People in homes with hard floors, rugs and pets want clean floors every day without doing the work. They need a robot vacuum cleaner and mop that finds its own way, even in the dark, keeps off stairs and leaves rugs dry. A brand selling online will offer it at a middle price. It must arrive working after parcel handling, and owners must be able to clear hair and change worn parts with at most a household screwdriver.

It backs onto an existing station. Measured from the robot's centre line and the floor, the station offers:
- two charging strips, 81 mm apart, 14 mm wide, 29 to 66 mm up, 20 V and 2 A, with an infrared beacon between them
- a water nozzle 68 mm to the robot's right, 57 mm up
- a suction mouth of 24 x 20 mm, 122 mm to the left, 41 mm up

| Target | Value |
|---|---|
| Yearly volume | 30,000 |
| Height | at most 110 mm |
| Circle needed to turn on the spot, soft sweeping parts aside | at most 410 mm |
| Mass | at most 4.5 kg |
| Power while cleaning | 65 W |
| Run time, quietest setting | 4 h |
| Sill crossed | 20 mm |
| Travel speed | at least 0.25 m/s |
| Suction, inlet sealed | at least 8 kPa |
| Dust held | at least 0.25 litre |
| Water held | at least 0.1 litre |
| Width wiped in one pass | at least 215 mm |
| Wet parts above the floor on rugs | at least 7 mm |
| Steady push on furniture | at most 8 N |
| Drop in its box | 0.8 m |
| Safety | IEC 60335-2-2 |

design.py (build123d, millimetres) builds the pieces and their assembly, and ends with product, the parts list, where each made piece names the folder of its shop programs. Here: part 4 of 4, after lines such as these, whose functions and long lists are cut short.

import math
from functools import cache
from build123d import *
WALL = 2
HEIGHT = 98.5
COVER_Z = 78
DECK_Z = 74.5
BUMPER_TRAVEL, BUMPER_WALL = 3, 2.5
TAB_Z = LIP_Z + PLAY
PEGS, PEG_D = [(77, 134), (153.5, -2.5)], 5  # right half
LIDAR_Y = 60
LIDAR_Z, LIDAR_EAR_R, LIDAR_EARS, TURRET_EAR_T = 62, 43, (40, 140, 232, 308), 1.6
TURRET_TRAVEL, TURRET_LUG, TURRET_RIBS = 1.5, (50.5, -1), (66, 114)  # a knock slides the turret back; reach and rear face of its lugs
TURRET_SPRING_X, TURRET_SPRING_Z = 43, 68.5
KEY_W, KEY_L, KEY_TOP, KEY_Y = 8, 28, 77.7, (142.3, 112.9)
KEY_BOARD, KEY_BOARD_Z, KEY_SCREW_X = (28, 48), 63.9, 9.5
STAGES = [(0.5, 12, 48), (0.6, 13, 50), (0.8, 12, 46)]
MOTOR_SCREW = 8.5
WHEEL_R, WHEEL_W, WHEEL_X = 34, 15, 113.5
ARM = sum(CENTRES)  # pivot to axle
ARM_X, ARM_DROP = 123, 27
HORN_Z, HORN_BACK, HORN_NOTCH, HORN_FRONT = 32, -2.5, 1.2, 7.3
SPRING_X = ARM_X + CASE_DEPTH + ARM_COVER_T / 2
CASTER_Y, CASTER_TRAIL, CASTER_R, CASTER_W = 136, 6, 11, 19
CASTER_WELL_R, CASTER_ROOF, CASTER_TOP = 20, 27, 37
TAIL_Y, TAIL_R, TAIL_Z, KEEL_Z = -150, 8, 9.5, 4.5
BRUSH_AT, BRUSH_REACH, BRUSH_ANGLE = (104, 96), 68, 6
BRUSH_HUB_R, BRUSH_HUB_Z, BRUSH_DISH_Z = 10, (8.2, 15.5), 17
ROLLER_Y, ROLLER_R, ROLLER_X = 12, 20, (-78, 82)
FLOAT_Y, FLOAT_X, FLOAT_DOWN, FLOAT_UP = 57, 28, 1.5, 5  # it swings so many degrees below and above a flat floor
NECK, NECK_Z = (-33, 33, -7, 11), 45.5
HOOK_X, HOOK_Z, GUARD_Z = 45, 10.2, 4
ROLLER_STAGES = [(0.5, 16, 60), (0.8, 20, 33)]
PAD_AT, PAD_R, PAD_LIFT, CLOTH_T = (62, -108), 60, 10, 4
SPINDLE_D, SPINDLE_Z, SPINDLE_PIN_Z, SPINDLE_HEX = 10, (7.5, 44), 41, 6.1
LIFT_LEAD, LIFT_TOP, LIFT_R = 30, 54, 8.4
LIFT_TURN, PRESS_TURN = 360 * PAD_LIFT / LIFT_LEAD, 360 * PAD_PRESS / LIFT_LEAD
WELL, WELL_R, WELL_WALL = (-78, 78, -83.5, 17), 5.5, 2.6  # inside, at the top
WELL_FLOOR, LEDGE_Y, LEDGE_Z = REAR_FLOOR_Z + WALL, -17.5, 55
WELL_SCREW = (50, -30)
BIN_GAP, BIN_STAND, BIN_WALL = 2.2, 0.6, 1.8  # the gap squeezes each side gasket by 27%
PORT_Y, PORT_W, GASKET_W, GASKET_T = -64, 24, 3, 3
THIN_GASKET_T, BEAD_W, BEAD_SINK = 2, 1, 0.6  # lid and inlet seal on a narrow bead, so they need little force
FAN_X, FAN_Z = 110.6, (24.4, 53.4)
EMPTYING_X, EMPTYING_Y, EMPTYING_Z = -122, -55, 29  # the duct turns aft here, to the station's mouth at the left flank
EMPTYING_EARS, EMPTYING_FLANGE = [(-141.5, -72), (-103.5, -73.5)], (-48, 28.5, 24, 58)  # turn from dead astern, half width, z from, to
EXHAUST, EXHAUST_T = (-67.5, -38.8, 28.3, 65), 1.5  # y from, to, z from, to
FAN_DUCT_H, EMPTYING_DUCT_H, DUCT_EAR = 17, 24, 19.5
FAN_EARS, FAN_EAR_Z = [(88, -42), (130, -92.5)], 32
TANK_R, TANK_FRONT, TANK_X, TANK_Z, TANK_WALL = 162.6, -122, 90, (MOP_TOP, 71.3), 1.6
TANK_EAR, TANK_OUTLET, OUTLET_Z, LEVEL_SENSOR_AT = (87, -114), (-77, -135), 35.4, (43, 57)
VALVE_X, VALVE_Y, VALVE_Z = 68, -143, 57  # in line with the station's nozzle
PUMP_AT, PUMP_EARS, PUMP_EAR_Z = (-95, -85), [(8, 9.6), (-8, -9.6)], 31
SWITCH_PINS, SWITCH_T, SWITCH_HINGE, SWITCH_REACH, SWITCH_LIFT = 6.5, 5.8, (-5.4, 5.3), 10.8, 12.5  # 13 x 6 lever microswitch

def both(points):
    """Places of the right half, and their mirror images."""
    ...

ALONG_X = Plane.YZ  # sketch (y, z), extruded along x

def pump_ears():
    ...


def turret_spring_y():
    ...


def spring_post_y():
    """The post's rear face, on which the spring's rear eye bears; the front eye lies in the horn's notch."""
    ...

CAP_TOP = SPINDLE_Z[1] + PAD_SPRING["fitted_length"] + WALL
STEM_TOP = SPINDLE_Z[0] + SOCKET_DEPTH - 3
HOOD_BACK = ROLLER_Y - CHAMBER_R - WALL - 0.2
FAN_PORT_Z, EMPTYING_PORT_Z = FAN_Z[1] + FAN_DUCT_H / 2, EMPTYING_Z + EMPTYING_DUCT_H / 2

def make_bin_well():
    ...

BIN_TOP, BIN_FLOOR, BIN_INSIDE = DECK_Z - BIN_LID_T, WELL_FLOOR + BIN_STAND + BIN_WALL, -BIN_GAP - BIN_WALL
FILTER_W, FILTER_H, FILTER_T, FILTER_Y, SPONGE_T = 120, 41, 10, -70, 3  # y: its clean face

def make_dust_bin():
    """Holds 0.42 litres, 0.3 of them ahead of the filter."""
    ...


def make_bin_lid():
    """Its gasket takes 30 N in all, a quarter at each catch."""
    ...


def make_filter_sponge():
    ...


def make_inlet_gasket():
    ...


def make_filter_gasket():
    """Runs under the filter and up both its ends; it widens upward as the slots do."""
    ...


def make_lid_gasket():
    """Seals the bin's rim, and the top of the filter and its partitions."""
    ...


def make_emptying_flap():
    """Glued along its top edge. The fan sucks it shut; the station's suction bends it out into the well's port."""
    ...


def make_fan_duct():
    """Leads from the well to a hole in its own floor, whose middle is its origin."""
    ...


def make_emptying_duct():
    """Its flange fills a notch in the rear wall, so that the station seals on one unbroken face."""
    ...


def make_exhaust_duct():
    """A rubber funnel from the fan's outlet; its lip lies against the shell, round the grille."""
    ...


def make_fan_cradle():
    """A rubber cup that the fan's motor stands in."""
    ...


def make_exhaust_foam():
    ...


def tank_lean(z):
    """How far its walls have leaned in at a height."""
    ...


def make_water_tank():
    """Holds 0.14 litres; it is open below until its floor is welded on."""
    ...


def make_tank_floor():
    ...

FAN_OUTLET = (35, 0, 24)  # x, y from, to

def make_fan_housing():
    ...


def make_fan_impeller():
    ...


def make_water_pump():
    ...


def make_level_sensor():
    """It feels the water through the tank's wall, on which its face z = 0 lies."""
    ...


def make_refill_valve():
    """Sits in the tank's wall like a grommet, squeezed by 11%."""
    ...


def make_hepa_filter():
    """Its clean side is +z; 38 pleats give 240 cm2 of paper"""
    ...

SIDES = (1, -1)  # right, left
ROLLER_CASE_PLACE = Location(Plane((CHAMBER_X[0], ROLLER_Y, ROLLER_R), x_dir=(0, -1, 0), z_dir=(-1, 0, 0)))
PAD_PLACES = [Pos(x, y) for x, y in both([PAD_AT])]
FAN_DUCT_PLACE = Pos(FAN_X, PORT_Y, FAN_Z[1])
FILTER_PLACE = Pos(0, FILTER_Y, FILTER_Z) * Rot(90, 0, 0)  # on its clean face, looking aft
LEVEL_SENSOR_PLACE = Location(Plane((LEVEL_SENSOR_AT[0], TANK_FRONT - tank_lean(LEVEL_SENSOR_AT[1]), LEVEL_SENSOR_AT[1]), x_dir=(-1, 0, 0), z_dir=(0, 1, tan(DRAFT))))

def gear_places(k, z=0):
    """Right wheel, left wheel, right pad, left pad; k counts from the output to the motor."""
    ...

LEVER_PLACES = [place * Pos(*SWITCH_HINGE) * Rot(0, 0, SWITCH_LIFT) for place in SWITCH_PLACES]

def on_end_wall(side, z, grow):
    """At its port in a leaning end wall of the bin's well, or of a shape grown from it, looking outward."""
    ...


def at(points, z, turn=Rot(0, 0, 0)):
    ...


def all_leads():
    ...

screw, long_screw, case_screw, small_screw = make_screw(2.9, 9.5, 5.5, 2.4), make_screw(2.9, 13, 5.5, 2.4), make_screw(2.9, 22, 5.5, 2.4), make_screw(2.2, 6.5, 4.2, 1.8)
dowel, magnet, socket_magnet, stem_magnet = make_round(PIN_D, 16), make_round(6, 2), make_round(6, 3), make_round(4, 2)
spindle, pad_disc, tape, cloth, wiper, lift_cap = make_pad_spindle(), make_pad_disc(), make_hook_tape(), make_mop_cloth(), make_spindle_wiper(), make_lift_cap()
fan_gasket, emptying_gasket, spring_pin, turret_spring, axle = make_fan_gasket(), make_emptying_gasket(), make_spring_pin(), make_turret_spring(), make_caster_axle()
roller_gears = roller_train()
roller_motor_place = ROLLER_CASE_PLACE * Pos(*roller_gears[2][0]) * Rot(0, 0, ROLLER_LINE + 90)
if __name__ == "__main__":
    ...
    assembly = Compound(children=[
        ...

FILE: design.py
        *[place * Pos(0, 0, STEM_TOP) * socket_magnet for place in PAD_PLACES],  # Spindle magnet
        *[place * Pos(0, 0, STEM_TOP - 2) * stem_magnet for place in PAD_PLACES],  # Disc magnet
        *[place * pad_disc for place in PAD_PLACES],  # Pad disc
        *[place * Pos(0, 0, CLOTH_T) * tape for place in PAD_PLACES],  # Hook tape
        *[place * cloth for place in PAD_PLACES],  # Mop cloth
        make_water_tank(),  # Water tank-1
        make_tank_floor(),  # Tank floor-1
        *[place * screw for place in at(both([TANK_EAR]), TANK_Z[0] + TANK_WALL)],  # Tank screw
        Pos(VALVE_X, VALVE_Y + tank_lean(VALVE_Z) - 0.03, VALVE_Z) * Rot(90, 0, 0) * make_refill_valve(),  # Refill valve-1
        LEVEL_SENSOR_PLACE * make_level_sensor(),  # Level sensor-1
        Pos(*PUMP_AT) * make_water_pump(),  # Water pump-1
        *[place * screw for place in at(pump_ears(), PUMP_EAR_Z + WALL)],  # Pump screw
        make_bin_well(),  # Bin well-1
        *[place * screw for place in at(both([WELL_SCREW]), WELL_FLOOR - 3)],  # Well screw
        make_dust_bin(),  # Dust bin-1
        make_bin_lid(),  # Bin lid-1
        Pos(0, 0, BIN_TOP - THIN_GASKET_T) * make_lid_gasket(),  # Lid gasket-1
        FILTER_PLACE * Pos(0, 0, -FILTER_T) * make_hepa_filter(),  # Pleated filter-1
        FILTER_PLACE * Pos(0, 0, -GASKET_T) * make_filter_gasket(),  # Filter gasket-1
        FILTER_PLACE * Pos(0, 0, -FILTER_T - SPONGE_T) * make_filter_sponge(),  # Filter sponge-1
        on_end_wall(-1, EMPTYING_PORT_Z, -BIN_GAP) * make_emptying_flap(),  # Emptying flap-1
        *[on_end_wall(1, FAN_PORT_Z, grow) * fan_gasket for grow in (-BIN_GAP, WELL_WALL)],  # Fan gasket
        *[on_end_wall(-1, EMPTYING_PORT_Z, grow) * emptying_gasket for grow in (-BIN_GAP, WELL_WALL)],  # Emptying gasket
        Pos(0, 0, LEDGE_Z) * make_inlet_gasket(),  # Inlet gasket-1
        FAN_DUCT_PLACE * make_fan_duct(),  # Fan duct-1
        make_emptying_duct(),  # Emptying duct-1

        *[place * small_screw for place in [FAN_DUCT_PLACE * Pos(0, s * DUCT_EAR, WALL) for s in SIDES] + at(EMPTYING_EARS, EMPTYING_Z + WALL)],  # Duct screw
        Pos(FAN_X, PORT_Y) * make_fan_cradle(),  # Fan cradle-1
        Pos(FAN_X, PORT_Y) * make_fan_housing(),  # Fan housing-1
        Pos(FAN_X, PORT_Y) * make_fan_impeller(),  # Fan impeller-1
        *[place * screw for place in at(FAN_EARS, FAN_EAR_Z + WALL)],  # Fan screw
        make_exhaust_duct(),  # Exhaust duct-1
        Pos(FAN_X + FAN_OUTLET[0] + EXHAUST_T, PORT_Y + sum(FAN_OUTLET[1:]) / 2, FAN_Z[1] - 10) * Location(ALONG_X) * make_exhaust_foam(),  # Exhaust foam-1
    ])

    def made(name, material, finish, **more):
        return {name: {"folder": name.lower().replace(" ", "_"), "material": material, "finish": finish, **more}}

    def bought(name, what, material=None, finish=None, grams=None, **more):
        return {name: {"bought": what, **{k: v for k, v in dict(material=material, finish=finish, grams=grams).items() if v}, **more}}

    def copies(name, *numbers):
        return [f"{name}-{n}" for n in numbers]

    def put(names, way, travel, **more):
        return {"put": [names] if isinstance(names, str) else names, "from": list(way), "travel": travel, **more}

    def tapped(d, pitch, places, z0, z1):
        return [{"male": False, "d": d, "pitch": pitch, "from": [x, y, z0], "to": [x, y, z1]} for x, y in places]

    def point(place, *local):
        return [round(v, 3) for v in (place * Pos(*local)).position]

    UP, DOWN, X, Z = (0, 0, 1), (0, 0, -1), [1, 0, 0], [0, 0, 1]
    GRAPHITE, DARK, BLACK, WHITE, SMOKE = "#58585a plastic", "#2c2c2e plastic", "black plastic", "#e9e6dc plastic", "#141418 plastic"
    POM = "acetal (POM)"
    HANDS = [("right", "Right", 1, 1), ("left", "Left", 2, -1)]
    WHEEL_MOTOR = "brushed DC motor 370, 12 V 6000 rpm 4 W, stall 2 A, with knurled shaft, magnetic encoder and suppression capacitors"
    PAD_MOTOR = "brushed DC motor 520, 12 V 10000 rpm 6 W, stall 2.5 A, with knurled shaft, thermal cut-out and suppression capacitors"
    ROLLER_MOTOR = "brushed DC motor 385, 12 V 9500 rpm 12 W, stall 4.3 A, with suppression capacitors"
    BRUSH_MOTOR = "geared DC motor 12 V 2 W, 40:1, 180 rpm, {} hand, with suppression capacitors"
    LIDAR = "360 degree lidar scanner, 5 V 2 W, with motor, belt and angle encoder"
    FAN = "brushless suction motor 14.4 V 45 W, 10 kPa, with volute, driver and tacho"
    MODULE = "USB obstacle camera module with two line lasers, 5 V 1 W"
    SWITCH, TACT = "subminiature microswitch with lever, 13 x 6, 3 A", "tactile switch 6 x 6 x 7.3, square head, 1.6 N"

    pieces = {}
    for entry in [
        made("Chassis", "ABS", "#4a4a4c plastic"), made("Battery door", "ABS", "#4a4a4c plastic"), made("Upper shell", "ABS", GRAPHITE), made("Top cover", "ABS", GRAPHITE),
        made("Bumper", "ABS", "#707072 plastic"), made("Bumper rim", "ABS", GRAPHITE), made("Front window", "PC", SMOKE), made("Side window", "PC", SMOKE),
        made("Turret cage", "PC-ABS", GRAPHITE), made("Turret cap", "PC-ABS", GRAPHITE), made("Key", "PC", "#b4b4b6 plastic"),
        *[made(f"{hand} bumper leaf", "stainless spring steel 301", "stainless steel", flexible=True) for hand in ("Right", "Left")],
        *[made(f"{hand} {name}", material, finish) for hand in ("Right", "Left") for name, material, finish in
          (("wheel housing", "PA6-GF30", DARK), ("arm cover", "PA6-GF30", BLACK), ("lift gear", POM, WHITE))],
        *[made(f"{hand} clutch spring", "stainless spring steel 301", "stainless steel", flexible=True) for hand in ("Right", "Left")], made("Lift cap", POM, WHITE), made("Spindle wiper", "felt", "white felt"),
        made("Wheel gearcase", "PA6-GF30", BLACK), made("Motor pinion", "brass C360", "brass"), made("First gear", POM, WHITE), made("Second gear", "PA6", "#d8cfae plastic"),
        made("Wheel gear", POM, WHITE), made("Wheel hub", "PA6-GF30", DARK), made("Tyre", "TPE", "black rubber"),
        *[made(f"{name} spring", "stainless steel 304", "stainless steel") for name in ("Wheel", "Pad", "Turret")],
        made("Caster fork", "PA6", BLACK), made("Caster wheel", POM, BLACK), made("Tail roller", POM, BLACK), made("Caster stem", "cold-heading steel C10C", "zinc steel"),
        made("Side brush", "TPU", BLACK),
        made("Roller frame", "PA6-GF30", DARK), made("Pivot cap", POM, BLACK), made("Suction boot", "rubber EPDM", "black rubber"), made("Roller guard", "ABS", DARK), made("Guard blade", "rubber NBR", "black rubber"),
        made("Roller tube", "aluminium 6063-T6", "aluminium"), made("Roller fins", "TPE", "black rubber"), made("Roller drive end", "PA6", BLACK), made("Roller idle end", "PA6", BLACK), made("Roller end cap", POM, BLACK),
        made("Roller gearcase", "PA6-GF30", DARK), made("Roller gear cover", "PA6-GF30", DARK), made("Roller pinion", "brass C360", "brass"), made("Roller idler", "PA6", "#d8cfae plastic"), made("Roller gear", POM, WHITE),
        made("Mop tray", "PA6-GF30", DARK), made("Mop lid", "PA6-GF30", DARK), made("Pad spindle", "stainless steel 303", "stainless steel"), made("Pad disc", "PA6-GF30", "#6c6c6e plastic"),
        made("Hook tape", "fabric", "grey fabric"), made("Mop cloth", "fabric", "#77777a fabric"),
        made("Water tank", "ABS", "#c8d4dc plastic"), made("Tank floor", "ABS", "#c8d4dc plastic"),
        made("Bin well", "ABS", DARK), made("Dust bin", "ABS", "clear"), made("Bin lid", "ABS", "clear"), made("Filter sponge", "foam", "black foam"), made("Emptying flap", "rubber NBR", "black rubber"),
        *[made(f"{name} gasket", "foam", "black foam") for name in ("Inlet", "Lid", "Filter", "Fan", "Emptying")], made("Fan duct", "ABS", DARK), made("Emptying duct", "ABS", DARK),
        made("Exhaust duct", "TPE", "black rubber"), made("Exhaust foam", "foam", "black foam"), made("Fan cradle", "rubber EPDM", "black rubber"), made("Pack pad", "foam", "black foam"),
        made("Charging contact", "brass C260", "nickel"), made("Main board", "FR4", "green"), made("Key board", "FR4", "green"),
        *[bought(f"{name} screw", "TAPPING 2.9x9.5") for name in ("Shell", "Door", "Lidar", "Module", "Sensor", "Housing", "Wheel", "Gearmotor", "Tank", "Pump", "Well", "Fan")],
        *[bought(f"{name} screw", "TAPPING 2.2x6.5") for name in ("Leaf", "Key board", "Board", "Contact", "Receiver", "Brush", "Cap", "Gear cover", "Duct", "Tray")],
        bought("Arm screw", "TAPPING 2.2x9.5"), bought("Mop screw", "TAPPING 2.9x13"), bought("Gearcase screw", "TAPPING 2.9x22"),
        bought("Motor screw", "ISO7045 M3x5"), bought("Roller motor screw", "ISO7045 M2.5x5"),  # both are set with threadlocker
        bought("Gear pin", "ISO2338 2x16"), bought("Idler pin", "ISO2338 2x14"), bought("Caster clip", "DIN6799 4"),
        bought("Cross pin", "slotted spring pin ISO 8752 2 x 16, stainless", "stainless steel 301", "stainless steel", 0.24), bought("Caster axle", "dowel pin 3 x 24, stainless", "stainless steel 303", "stainless steel", 1.3),
        bought("Cover magnet", "MAGNET 6x2"), bought("Deck magnet", "MAGNET 6x2"), bought("Spindle magnet", "MAGNET 6x3"), bought("Disc magnet", "MAGNET 4x2"),
        bought("Bearing inner ring", "BEARING 6800"), bought("Bearing outer ring", "BEARING 6800"),
        bought("Wheel motor", WHEEL_MOTOR, "steel", "zinc steel", 42, threads=tapped(3, 0.5, both([(MOTOR_SCREW, 0)]), 0, -3.5)), bought("Wheel motor rotor", WHEEL_MOTOR, "steel", "steel", 18),
        bought("Pad motor", PAD_MOTOR, "steel", "zinc steel", 44, threads=tapped(3, 0.5, both([(MOTOR_SCREW, 0)]), 0, -3.5)), bought("Pad motor rotor", PAD_MOTOR, "steel", "steel", 20),
        bought("Roller motor", ROLLER_MOTOR, "steel", "zinc steel", 52, threads=tapped(2.5, 0.45, both([(8, 0)]), 0, -3.5)), bought("Roller motor rotor", ROLLER_MOTOR, "steel", "steel", 24),
        *[bought(f"{Hand} brush gearmotor", BRUSH_MOTOR.format(hand), "ABS", BLACK, 62) for hand, Hand, n, s in HANDS],
        *[bought(f"{Hand} brush shaft", BRUSH_MOTOR.format(hand), POM, WHITE, 3) for hand, Hand, n, s in HANDS],
        bought("Bristle tuft", "tuft of nylon bristles, 48 long", "PA6", BLACK, 0.2, flexible=True),
        bought("Lidar base", LIDAR, "ABS", BLACK, 115), bought("Lidar head", LIDAR, "ABS", BLACK, 60),
        bought("Fan housing", FAN, "PC", BLACK, 165), bought("Fan impeller", FAN, "PC", "grey plastic", 25),
        bought("Water pump", "diaphragm metering pump 5 V 1.5 W, two outlets", "PP", WHITE, 32), bought("Refill valve", "duckbill check valve 7 mm", "silicone", "grey rubber", 1),
        bought("Level sensor", "capacitive liquid level sensor 3.3 V, analogue, range 24", "PC", BLACK, 2),
        bought("Battery pack", "lithium-ion battery pack 14.4 V 5.2 Ah, 4S2P 18650, with protection board, thermistor and contact pads", "PVC", "#1f5fd0 plastic", 420),
        bought("Pack connector", "battery connector, 5 spring blades at 2.5 mm, 7 A each", "pbt", BLACK, 2),
        bought("Pleated filter", "HEPA 13 filter cassette 120 x 41 x 10", "paper", "white", 20),
        bought("Front module", MODULE, "PC", "#3a3a3c plastic", 34), bought("Module face", MODULE, "PC", "#6a6a6c plastic", 1), bought("Module lens", MODULE, "glass", "#30303c plastic", 0.1),
        bought("Wall sensor", "infrared wall distance sensor 3.3 V", "PC", BLACK, 7), bought("Cliff sensor", "infrared cliff sensor 3.3 V", "PC", SMOKE, 3),
        bought("Carpet sensor", "ultrasonic carpet sensor 300 kHz, 3.3 V", "aluminium", "aluminium", 4), bought("Dock receiver", "infrared docking receiver 38 kHz, 3.3 V", "PC", SMOKE, 3),
        bought("Speaker", "voice speaker, 28 across, 8 ohm 1 W", "steel", "black plastic", 6),
        bought("Microswitch", SWITCH, "pbt", BLACK, 0.5), bought("Microswitch lever", SWITCH, "stainless steel 301", "stainless steel", 0.1),
        bought("Key switch", TACT, "pbt", BLACK, 0.25), bought("Key switch button", TACT, "pbt", BLACK, 0.05),
    ]:
        pieces.update(entry)

    bodies = {"frame": ["Chassis-1"],
              "cover": ["Top cover-1", *copies("Cover magnet", 1, 2, 3, 4)],
              "bin": ["Dust bin-1", "Bin lid-1", "Lid gasket-1", "Pleated filter-1", "Filter gasket-1", "Filter sponge-1", "Emptying flap-1", "Fan gasket-1", "Emptying gasket-1"],
              "bumper": ["Bumper-1", "Bumper rim-1", "Front window-1", "Side window-1"],
              "turret": ["Turret cage-1", "Turret cap-1"], "turret switch": ["Microswitch lever-5"], "tail roller": ["Tail roller-1", "Caster axle-2"],
              "lidar head": ["Lidar head-1"], "impeller": ["Fan impeller-1"],
              "caster": ["Caster fork-1", "Caster stem-1", "Caster clip-1"], "caster wheel": ["Caster wheel-1", "Caster axle-1"],
              "roller frame": ["Roller frame-1", "Roller guard-1", "Guard blade-1", "Roller end cap-1", "Roller gearcase-1", "Roller gear cover-1", "Gear cover screw-1", "Roller motor-1", "Idler pin-1",
                               "Bearing outer ring-3", *copies("Gearcase screw", 1, 2), *copies("Roller motor screw", 1, 2)],
              "roller": ["Roller tube-1", "Roller fins-1", "Roller drive end-1", "Roller idle end-1", "Roller gear-1", "Bearing inner ring-3"],
              "roller idler": ["Roller idler-1"], "roller rotor": ["Roller motor rotor-1", "Roller pinion-1"]}

    def hinge(name, on, where, axis, moves=None, **more):
        return {"name": name, "type": "hinge", "on": on, "moves": moves or name, "at": list(where), "axis": list(axis), **more}

    def slide(name, where, axis, travel, moves=None, **more):
        return {"name": name, "type": "slide", "on": "frame", "moves": moves or name, "at": list(where), "axis": list(axis), "range": [0, travel], **more}

    joints = [slide("cover", (0, 0, COVER_Z), Z, 60, loose=True),  # four pairs of magnets hold it down
              slide("bin", (0, -40, DECK_Z), Z, 55, loose=True, after={"cover": 60}),
              slide("bumper", (0, PEGS[0][1], TAB_Z), (0, -1, 0), BUMPER_TRAVEL),  # it also sways in its vee slots
              slide("turret", (0, LIDAR_Y, LIDAR_Z + 3), (0, -1, 0), TURRET_TRAVEL), hinge("turret switch", "frame", point(LEVER_PLACES[4], 0, 0, SWITCH_T / 2), Z, range=[0, 10.5]),
              hinge("tail roller", "frame", (0, TAIL_Y, TAIL_Z), (-1, 0, 0)),
              hinge("lidar", "frame", (0, LIDAR_Y, LIDAR_Z + 5), Z, "lidar head"), hinge("fan", "frame", (FAN_X, PORT_Y, FAN_Z[0] + 6), Z, "impeller"),
              hinge("caster", "frame", (0, CASTER_Y, CASTER_ROOF + 4), Z), hinge("caster wheel", "caster", (0, CASTER_Y - CASTER_TRAIL, CASTER_R), (-1, 0, 0)),
              hinge("roller float", "frame", (0, FLOAT_Y, ROLLER_R), (-1, 0, 0), "roller frame", range=[-FLOAT_DOWN, FLOAT_UP], holds_by="load", lifted=True),
              hinge("roller", "roller frame", (0, ROLLER_Y, ROLLER_R), (-1, 0, 0)),
              hinge("roller idler", "roller frame", point(ROLLER_CASE_PLACE, *roller_gears[1][0], 7), (-1, 0, 0)),
              hinge("roller rotor", "roller frame", point(roller_motor_place, 0, 0, 0), (-1, 0, 0))]
    couples = [{"follows": "roller idler", "drive": "roller", "ratio": -ROLLER_STAGES[1][2] / ROLLER_STAGES[1][1], "between": ["Roller idler-1", "Roller gear-1"]},
               {"follows": "roller rotor", "drive": "roller idler", "ratio": -ROLLER_STAGES[0][2] / ROLLER_STAGES[0][1], "between": ["Roller pinion-1", "Roller idler-1"]}]
    stops = [{"joint": "bumper", "at": v, "between": ["Bumper rim-1", "Chassis-1"]} for v in (0, BUMPER_TRAVEL)]
    stops += [{"joint": "turret", "at": v, "between": ["Turret cage-1", "Upper shell-1"]} for v in (0, TURRET_TRAVEL)]
    stops += [{"joint": "roller float", "at": -FLOAT_DOWN, "between": ["Roller frame-1", "Chassis-1"]}, {"joint": "roller float", "at": FLOAT_UP, "between": ["Roller frame-1", "Bin well-1"]}]
    drives = [{"joint": "roller", "by": ["Roller motor-1", "Roller motor rotor-1"], "rated": 0.045, "peak": 0.17, "speed": 7800},
              {"joint": "lidar", "by": ["Lidar base-1", "Lidar head-1"], "rated": 0.002, "peak": 0.005, "speed": 1980},
              {"joint": "fan", "by": ["Fan housing-1", "Fan impeller-1"], "rated": 0.011, "peak": 0.02, "speed": 180000}]
    springs = [{"copy": f"Turret spring-{n}", "from": ["frame", [s * TURRET_SPRING_X, turret_spring_y(), TURRET_SPRING_Z]], "to": ["turret", [s * TURRET_SPRING_X, LIDAR_Y + TURRET_LUG[1], TURRET_SPRING_Z]]} for hand, Hand, n, s in HANDS]
    followers = [{"joint": "turret switch", "between": ["Microswitch lever-5", "Turret cage-1"], "toward": -1}]
    joins = [["Bumper-1", "Bumper rim-1", "weld"], ["Front window-1", "Bumper rim-1", "glue"], ["Side window-1", "Bumper-1", "glue"], ["Turret cap-1", "Turret cage-1", "weld"],
             *[[f"Cover magnet-{n}", "Top cover-1", "glue"] for n in (1, 2, 3, 4)], *[[f"Deck magnet-{n}", "Upper shell-1", "glue"] for n in (1, 2, 3, 4)],
             *[[f"Cliff sensor-{n}", "Chassis-1", "glue"] for n in (1, 2, 3, 4)], ["Carpet sensor-1", "Chassis-1", "glue"], ["Pack connector-1", "Chassis-1", "glue"], ["Speaker-1", "Chassis-1", "glue"], ["Pack pad-1", "Chassis-1", "glue"],
             ["Caster stem-1", "Caster fork-1", "press"], ["Caster axle-1", "Caster wheel-1", "press"], ["Caster axle-1", "Caster fork-1", "snap"], ["Caster clip-1", "Caster stem-1", "snap"], ["Caster axle-2", "Tail roller-1", "press"], ["Caster axle-2", "Chassis-1", "snap"], ["Microswitch-5", "Upper shell-1", "glue"],
             ["Roller guard-1", "Roller frame-1", "snap"], ["Roller end cap-1", "Roller idle end-1", "snap"], ["Guard blade-1", "Roller guard-1", "glue"], ["Suction boot-1", "Bin well-1", "glue"], ["Roller fins-1", "Roller tube-1", "overmould"],
             ["Roller drive end-1", "Roller tube-1", "glue"], ["Roller idle end-1", "Roller tube-1", "glue"], ["Idler pin-1", "Roller gearcase-1", "press"], ["Roller pinion-1", "Roller motor rotor-1", "press"],
             ["Bearing outer ring-3", "Roller gearcase-1", "press"], ["Bearing inner ring-3", "Roller gear-1", "press"],
             ["Water tank-1", "Tank floor-1", "weld"], ["Refill valve-1", "Water tank-1", "snap"], ["Bin lid-1", "Dust bin-1", "snap"], ["Emptying flap-1", "Dust bin-1", "glue"], ["Filter gasket-1", "Pleated filter-1", "glue"],
             ["Lid gasket-1", "Bin lid-1", "glue"], ["Level sensor-1", "Water tank-1", "glue"], ["Exhaust duct-1", "Fan housing-1", "glue"],
             *[[f"{name} gasket-{n}", on, "glue"] for name in ("Fan", "Emptying") for n, on in ((1, "Dust bin-1"), (2, "Bin well-1"))], ["Inlet gasket-1", "Bin well-1", "glue"], ["Exhaust foam-1", "Exhaust duct-1", "glue"]]

    def reduction(name, on, k, axis, output):
        """Bodies, joints and couples of one three-stage reduction; k is its number among the four."""
        names = [name, f"{name} second gear", f"{name} first gear", f"{name} rotor"]
        parts = [output, f"Second gear-{k}", f"First gear-{k}", f"Motor pinion-{k}"]
        rotor = f"Wheel motor rotor-{k}" if k < 3 else f"Pad motor rotor-{k - 2}"
        bodies.update({names[1]: [parts[1]], names[2]: [parts[2]], names[3]: [parts[3], rotor]})
        joints.extend(hinge(names[i], on, point(gear_places(i)[k - 1], 0, 0, 6), axis) for i in range(4))
        couples.extend({"follows": names[i + 1], "drive": names[i], "ratio": -wheel / small, "between": [parts[i + 1], parts[i]]} for i, (m, small, wheel) in enumerate(STAGES[::-1]))
        joins.extend([[parts[3], rotor, "press"], *[[f"Gear pin-{2 * k - i}", f"Wheel gearcase-{k}" if k < 3 else "Mop lid-1", "press"] for i in (0, 1)]])

    for hand, Hand, n, s in HANDS:
        arm, wheel, pad, sweeper = f"{hand} arm", f"{hand} wheel", f"{hand} pad", f"{hand} brush"
        cover, housing, lift_gear = f"{Hand} arm cover-1", f"{Hand} wheel housing-1", f"{Hand} lift gear-1"
        x, y = s * PAD_AT[0], PAD_AT[1]
        bodies.update({arm: [f"Wheel gearcase-{n}", cover, f"Wheel motor-{n}", f"Bearing outer ring-{n}", *copies("Arm screw", 3 * n - 2, 3 * n - 1, 3 * n), *copies("Motor screw", 2 * n - 1, 2 * n), *copies("Gear pin", 2 * n - 1, 2 * n)],
                       wheel: [f"Wheel gear-{n}", f"Wheel hub-{n}", f"Tyre-{n}", f"Wheel screw-{n}", f"Bearing inner ring-{n}"],
                       pad: [lift_gear, f"Lift cap-{n}"],
                       f"{pad} lift": [f"{name}-{n}" for name in ("Pad spindle", "Cross pin", "Spindle magnet", "Disc magnet", "Pad disc", "Hook tape", "Mop cloth")],
                       sweeper: [f"{Hand} brush shaft-1", f"Side brush-{n}", f"Brush screw-{n}", *copies("Bristle tuft", 3 * n - 2, 3 * n - 1, 3 * n)],
                       f"{hand} bump switch": [f"Microswitch lever-{n}"], f"{hand} drop switch": [f"Microswitch lever-{n + 2}"]})
        joints.append(hinge(arm, "frame", (s * ARM_X, ARM, WHEEL_R), X, range=[0, ARM_DROP], lifted=True))
        reduction(wheel, arm, n, (-1, 0, 0), f"Wheel gear-{n}")
        reduction(pad, "frame", n + 2, (0, 0, s), lift_gear)
        joints += [{"name": f"{pad} lift", "type": "screw", "on": pad, "moves": f"{pad} lift", "at": [x, y, SPINDLE_PIN_Z], "axis": [0, 0, s], "pitch": s * LIFT_LEAD, "range": [-PRESS_TURN, LIFT_TURN],
                    "holds_by": [f"{Hand} clutch spring-1", f"Pad spindle-{n}"], "lifted": True},
                   hinge(sweeper, "frame", (s * BRUSH_AT[0], BRUSH_AT[1], BRUSH_DISH_Z + 5), (0, 0, s)),
                   hinge(f"{hand} bump switch", "frame", point(LEVER_PLACES[n - 1], 0, 0, SWITCH_T / 2), (0, 0, -s), range=[0, 10.5]),
                   hinge(f"{hand} drop switch", "frame", point(LEVER_PLACES[n + 1], 0, 0, SWITCH_T / 2), (0, 0, -s), range=[0, 10.5])]
        followers += [{"joint": f"{hand} bump switch", "between": [f"Microswitch lever-{n}", "Bumper rim-1"], "toward": -1}, {"joint": f"{hand} drop switch", "between": [f"Microswitch lever-{n + 2}", cover], "toward": -1}]
        stops += [{"joint": arm, "at": 0, "between": [f"Wheel gearcase-{n}", housing]}, {"joint": arm, "at": ARM_DROP, "between": [cover, housing]},
                  *[{"joint": f"{pad} lift", "at": v, "between": [f"Cross pin-{n}", lift_gear]} for v in (-PRESS_TURN, LIFT_TURN)]]
        springs += [{"copy": f"Wheel spring-{n}", "from": ["frame", [s * SPRING_X, spring_post_y(), WHEEL_R + HORN_Z]], "to": [arm, [s * SPRING_X, ARM + HORN_NOTCH, WHEEL_R + HORN_Z]]},
                    {"copy": f"Pad spring-{n}", "from": [f"{pad} lift", [x, y, SPINDLE_Z[1]]], "to": [pad, [x, y, CAP_TOP - WALL]]}]
        drives += [{"joint": wheel, "by": [f"Wheel motor-{n}", f"Wheel motor rotor-{n}"], "rated": 0.2, "peak": 0.8, "speed": 505},
                   {"joint": pad, "by": [f"Pad motor-{n}", f"Pad motor rotor-{n}"], "rated": 0.2, "peak": 0.45, "speed": 960},
                   {"joint": sweeper, "by": [f"{Hand} brush gearmotor-1", f"{Hand} brush shaft-1"], "rated": 0.04, "peak": 0.12, "speed": 1080}]
        joins += [[f"Bearing outer ring-{n}", f"Wheel gearcase-{n}", "press"], [f"Bearing inner ring-{n}", f"Wheel gear-{n}", "press"], [f"Tyre-{n}", f"Wheel hub-{n}", "overmould"],
                  [f"Lift cap-{n}", lift_gear, "weld"], [f"Cross pin-{n}", f"Pad spindle-{n}", "press"], [f"Spindle magnet-{n}", f"Pad spindle-{n}", "glue"], [f"Disc magnet-{n}", f"Pad disc-{n}", "glue"],
                  [f"Disc magnet-{n}", f"Spindle magnet-{n}", "magnet"], [f"Hook tape-{n}", f"Pad disc-{n}", "glue"], [f"Spindle wiper-{n}", "Chassis-1", "glue"],
                  [f"Mop cloth-{n}", f"Hook tape-{n}", "glue"],
                  *[[f"Side brush-{n}", f"Bristle tuft-{3 * n - i}", "overmould"] for i in range(3)],
                  [f"Microswitch-{n}", "Chassis-1", "glue"], [f"Microswitch-{n + 2}", housing, "glue"],
                  [f"Key-{n}", f"Key switch button-{n}", "press"], [f"Key switch-{n}", "Key board-1", "solder"]]
    for n, name in ((1, "start key"), (2, "home key")):
        bodies[name] = [f"Key-{n}", f"Key switch button-{n}"]
        joints.append(slide(name, (0, KEY_Y[n - 1], KEY_BOARD_Z + 4), DOWN, 0.3, holds_by=[f"Key switch-{n}", f"Key switch button-{n}"]))

    def group(name, *steps):
        return {"group": name, "steps": [{"put": steps[0]}, *steps[1:]]}

    def gear_steps(k, way, output):
        """One reduction goes together from the side away from its motor."""
        return [put(copies("Motor screw", 2 * k - 1, 2 * k), way, 20), put(f"Motor pinion-{k}", way, 20), put(copies("Gear pin", 2 * k - 1, 2 * k), way, 25),
                put(f"First gear-{k}", way, 25), put(output, way, 55), put(f"Second gear-{k}", way, 25)]

    order = []
    for hand, Hand, n, s in HANDS:
        out, inward = (s, 0, 0), (-s, 0, 0)
        order += [group(f"{hand} wheel", [f"Wheel hub-{n}"], {"put": [f"Tyre-{n}"], "in_place": "poured"}),
                  group(f"{hand} arm", [f"Wheel gearcase-{n}"], put([f"Bearing outer ring-{n}", f"Bearing inner ring-{n}"], out, 25), put([f"Wheel motor-{n}", f"Wheel motor rotor-{n}"], inward, 40),
                        *gear_steps(n, out, f"Wheel gear-{n}"), put(f"{Hand} arm cover-1", out, 15), put(copies("Arm screw", 3 * n - 2, 3 * n - 1, 3 * n), out, 12),
                        put(f"@{hand} wheel", inward, 25), put(f"Wheel screw-{n}", inward, 20)),
                  group(f"{hand} spindle", [f"Pad spindle-{n}"], put(f"Spindle magnet-{n}", DOWN, 20), put(f"Cross pin-{n}", X, 20)),
                  group(f"{hand} lift", [f"{Hand} lift gear-1"], put(f"@{hand} spindle", UP, 50), put(f"Pad spring-{n}", UP, 30), put(f"Lift cap-{n}", UP, 35)),
                  group(f"{hand} pad", [f"Pad disc-{n}"], put(f"Disc magnet-{n}", UP, 10), put(f"Hook tape-{n}", DOWN, 10), put(f"Mop cloth-{n}", DOWN, 10)),
                  group(f"{hand} brush", copies("Bristle tuft", 3 * n - 2, 3 * n - 1, 3 * n), {"put": [f"Side brush-{n}"], "in_place": "poured"})]
    order += [
        group("mop module", ["Mop lid-1"], put(["Pad motor-1", "Pad motor rotor-1"], UP, 20), put(["Pad motor-2", "Pad motor rotor-2"], UP, 20),
              *gear_steps(3, DOWN, "@right lift"), *gear_steps(4, DOWN, "@left lift"), put("Mop tray-1", DOWN, 35), put(copies("Tray screw", 1, 2, 3), UP, 35)),
        group("caster", ["Caster fork-1"], put("Caster stem-1", DOWN, 35)),
        group("caster wheel", ["Caster wheel-1"], put("Caster axle-1", X, 35)), group("tail roller", ["Tail roller-1"], put("Caster axle-2", X, 35)),
        group("roller drive", ["Roller gearcase-1"], put(["Bearing outer ring-3", "Bearing inner ring-3"], (-1, 0, 0), 25), put(["Roller motor-1", "Roller motor rotor-1"], X, 20),
              put(copies("Roller motor screw", 1, 2), (-1, 0, 0), 20), put("Roller pinion-1", (-1, 0, 0), 20), put("Idler pin-1", (-1, 0, 0), 20), put("Roller gear-1", (-1, 0, 0), 25),
              put("Roller idler-1", (-1, 0, 0), 20), put("Roller gear cover-1", (-1, 0, 0), 10), put("Gear cover screw-1", (-1, 0, 0), 12)),
        group("roller frame", ["Roller frame-1"], put("@roller drive", (-1, 0, 0), 50), put(copies("Gearcase screw", 1, 2), (-1, 0, 0), 28)),
        group("roller", ["Roller tube-1"], {"put": ["Roller fins-1"], "in_place": "poured"}, put("Roller drive end-1", (-1, 0, 0), 15), put("Roller idle end-1", X, 15), put("Roller end cap-1", X, 15)),
        group("guard", ["Roller guard-1"], put("Guard blade-1", DOWN, 10)),
        group("tank", ["Water tank-1"], put("Tank floor-1", DOWN, 10), put("Refill valve-1", (0, -1, 0), 15), put("Level sensor-1", (0, 1, 0), 10)),
        group("well", ["Bin well-1"], put("Fan gasket-2", X, 10), put("Emptying gasket-2", (-1, 0, 0), 10), put("Suction boot-1", DOWN, 10)),
        group("fan", ["Fan housing-1", "Fan impeller-1"], put("Exhaust duct-1", X, 10), put("Exhaust foam-1", X, 20), put("Fan cradle-1", DOWN, 15)),
        group("bumper", ["Bumper rim-1"], {"put": ["Front window-1"], "path": [[0, -5, 0], [0, 0, 45]]}, put("Bumper-1", UP, 55), put("Side window-1", (-1, 0, 0), 15)),
        group("turret", ["Turret cage-1"], put("Turret cap-1", UP, 10)),
        group("keys", ["Key board-1"], *[put([f"Key switch-{n}", f"Key switch button-{n}"], UP, 10) for n in (1, 2)], put(copies("Key", 1, 2), UP, 10)),
        group("shell", ["Upper shell-1"], put(copies("Deck magnet", 1, 2, 3, 4), UP, 10), put(copies("Turret spring", 1, 2), DOWN, 60),
              put(["Microswitch-5", "Microswitch lever-5"], DOWN, 60), put("@turret", DOWN, 85), put(["Lidar base-1", "Lidar head-1"], DOWN, 80), put(copies("Lidar screw", 1, 2, 3, 4), DOWN, 15),
              put("@keys", DOWN, 65), put(copies("Key board screw", 1, 2), DOWN, 12)),
        group("filter", ["Pleated filter-1"], put("Filter gasket-1", DOWN, 50)), group("bin lid", ["Bin lid-1"], put("Lid gasket-1", DOWN, 15)),
        group("bin", ["Dust bin-1"], put("@filter", UP, 50), put("Filter sponge-1", UP, 50), put(["Emptying flap-1", "Emptying gasket-1"], (-1, 0, 0), 10), put("Fan gasket-1", X, 10), put("@bin lid", UP, 15)),
        group("cover", ["Top cover-1"], put(copies("Cover magnet", 1, 2, 3, 4), DOWN, 10)),
        {"put": ["Chassis-1"]},
        put("@caster", DOWN, 40), put("Caster clip-1", (-1, 0, 0), 15), put([*copies("Cliff sensor", 1, 2, 3, 4), "Carpet sensor-1", "Speaker-1", "Pack connector-1", *copies("Spindle wiper", 1, 2)], UP, 50),
        put(["Right clutch spring-1", "Left clutch spring-1"], UP, 50),
        *[put([f"{Hand} brush gearmotor-1", f"{Hand} brush shaft-1"], UP, 60) for hand, Hand, n, s in HANDS], put(copies("Gearmotor screw", 1, 2, 3, 4), UP, 40),
        *[step for hand, Hand, n, s in HANDS for step in (put(f"@{hand} arm", UP, 80), put(f"{Hand} wheel housing-1", UP, 50), put(copies("Housing screw", n, n + 2, n + 4), UP, 45), put(f"Wheel spring-{n}", UP, 20),
                                                          put([f"Microswitch-{n + 2}", f"Microswitch lever-{n + 2}"], UP, 20), put([f"Microswitch-{n}", f"Microswitch lever-{n}"], UP, 50))],
        put("@roller frame", UP, 70), put(copies("Pivot cap", 1, 2), UP, 50), put(copies("Cap screw", 1, 2, 3, 4), UP, 50),
        put("Wall sensor-1", UP, 45), put(copies("Sensor screw", 1, 2), UP, 45),
        put("@mop module", UP, 70), put(copies("Mop screw", 1, 2, 3, 4), UP, 45), put([*copies("Charging contact", 1, 2), "Dock receiver-1"], UP, 45), put([*copies("Contact screw", 1, 2), "Receiver screw-1"], UP, 45),
        put("@tank", UP, 45), put(copies("Tank screw", 1, 2), UP, 40), put("Water pump-1", UP, 50), put(copies("Pump screw", 1, 2), UP, 45),
        put("@well", UP, 60), put(copies("Well screw", 1, 2), UP, 60), put("Inlet gasket-1", UP, 25), put("@fan", UP, 55), put(copies("Fan screw", 1, 2), UP, 50),
        put(["Fan duct-1", "Emptying duct-1"], UP, 50), put(copies("Duct screw", 1, 2, 3, 4), UP, 50),
        put(["Right bumper leaf-1", "Left bumper leaf-1"], UP, 50), put(copies("Leaf screw", 1, 2), UP, 50), put("@bumper", UP, 65),
        put(["Front module-1", "Module face-1", *copies("Module lens", 1, 2, 3)], UP, 55), put(copies("Module screw", 1, 2), UP, 45), put("Main board-1", UP, 25), put(copies("Board screw", 1, 2, 3, 4), UP, 20),
        put("@shell", UP, 65), put(copies("Shell screw", *range(1, 7)), DOWN, 70),
        put("Pack pad-1", DOWN, 50), put("Battery pack-1", DOWN, 50), put("Battery door-1", DOWN, 20), put(copies("Door screw", 1, 2, 3, 4), DOWN, 25),
        put("@caster wheel", DOWN, 30), put("@tail roller", DOWN, 25),
        {"put": ["@roller"], "path": [[5.6, 0, 0], [0, 0, -45]]},
        {"put": ["@guard"], "turn": {"at": [0, HOOD_BACK - 0.4, HOOK_Z], "axis": X, "angle": -20}, "path": [[0, -1, -1], [0, 0, -25]]}, put(["@right brush"], DOWN, 20), put(["@left brush"], DOWN, 20), put(copies("Brush screw", 1, 2), DOWN, 20),
        put("@right pad", DOWN, 25), put("@left pad", DOWN, 25), put("@bin", UP, 55), put("@cover", UP, 30)]

    working = {"lidar": 720, "fan": 1440, "roller": 1080, "right brush": 720, "left brush": 720, "right pad": 540, "left pad": 540}
    product = {
        "name": "Robot vacuum cleaner and mop with lidar",
        "yearly": 30000,
        "pieces": pieces, "bodies": bodies, "joins": joins, "joints": joints, "stops": stops, "couples": couples, "followers": followers, "springs": springs, "drives": drives,
        "bends": [["Right bumper leaf-1", "Bumper rim-1"], ["Left bumper leaf-1", "Bumper rim-1"], ["Suction boot-1", "Roller frame-1"]],
        "rolls": {"along": [0, 1, 0], "wheels": [["right wheel", "Tyre-1"], ["left wheel", "Tyre-2"], ["caster wheel", "Caster wheel-1"]]},
        "order": order,
        # Rails: the pack's 14.4 V, by 14 A of blades, 18 AWG and a 20 A plug, to a slow 12 A fuse; cleaning takes 4.5 A, and a jam of roller and both wheels 11 A until the controller stops it
        # (pack connector and battery lead, which also carries the thermistor's core). Behind the fuse a P-channel switch feeds everything else: the start key or the dock's 20 V turns it on,
        # the controller holds it on, and lets go on a long press, when idle or at 12 V; off, the robot takes microamperes.
        # 20 V, 2 A from the station to the MAX1873 charger (contact leads), which feeds the motor rail, and through the switch the pack, unless the controller stops it. 5 V, 3 A from a TPS54302; 3.3 V, 0.8 A from an AMS1117.
        # 14.4 V: wheel motors (wheel leads) on DRV8871 bridges, limited to 2 A; pad motors (pad leads) and roller motor (roller lead) on DRV8870 bridges, limited to 1.5 and 3 A by shunts
        # that the controller reads, so it sees a jam, and a lifted pad's stop; side brush motors on AO3400s behind resettable fuses (brush leads); the fan has its own driver, with speed
        # input and tacho, behind a 5 A fuse (fan lead).
        # 5 V: pump on an AO3400 (pump lead), lidar on a serial port and camera on the USB port of the Linux module (their leads), speaker on a PAM8302 (speaker lead).
        # 3.3 V, to inputs of the STM32: wheel encoders (wheel leads); drop, bump and turret switches, cliff, wall, carpet and level sensors, dock receiver and keys (a lead and a plug each).
        # There is no brake or stop button: a key or a wheel that hangs right down has the controller short the bridges' motors and switch off the rest.
        "cables": all_leads(),
        "show": [{"move": {"start key": 0.3}, "seconds": 0.2}, {"move": {"start key": 0}, "seconds": 0.2},
                 {"move": {"roll": 300, **working}, "seconds": 3, "steady": True},
                 {"move": {"bumper": BUMPER_TRAVEL, "turret": TURRET_TRAVEL}, "seconds": 0.3},
                 {"move": {"bumper": 0, "turret": 0, "right pad lift": LIFT_TURN, "left pad lift": LIFT_TURN, "right pad": 540 - LIFT_TURN, "left pad": 540 - LIFT_TURN, "roller float": FLOAT_UP / 2, "lidar": 1080}, "seconds": 1},
                 {"move": {"roll": 100, "lidar": 1440, "fan": 2160, "roller": 1800, "right brush": 1080, "left brush": 1080}, "seconds": 1.5, "steady": True}],
        "spec": {"size": [None, None, HEIGHT], "grams": 4000, "volts": 14.4, "watts": 65, "run_hours": 4,
                 "flows": [{"of": "air", "in": [0, sum(NECK[2:]) / 2, NECK_Z - 3], "out": [FAN_X + FAN_OUTLET[0] - 3, PORT_Y + sum(FAN_OUTLET[1:]) / 2, FAN_Z[1] - 10], "bore": 10},
                           {"of": "water", "in": [0, TANK_FRONT - 20, VALVE_Z], "out": [*TANK_OUTLET, TANK_Z[0] - 4], "bore": 1.5}]},
    }
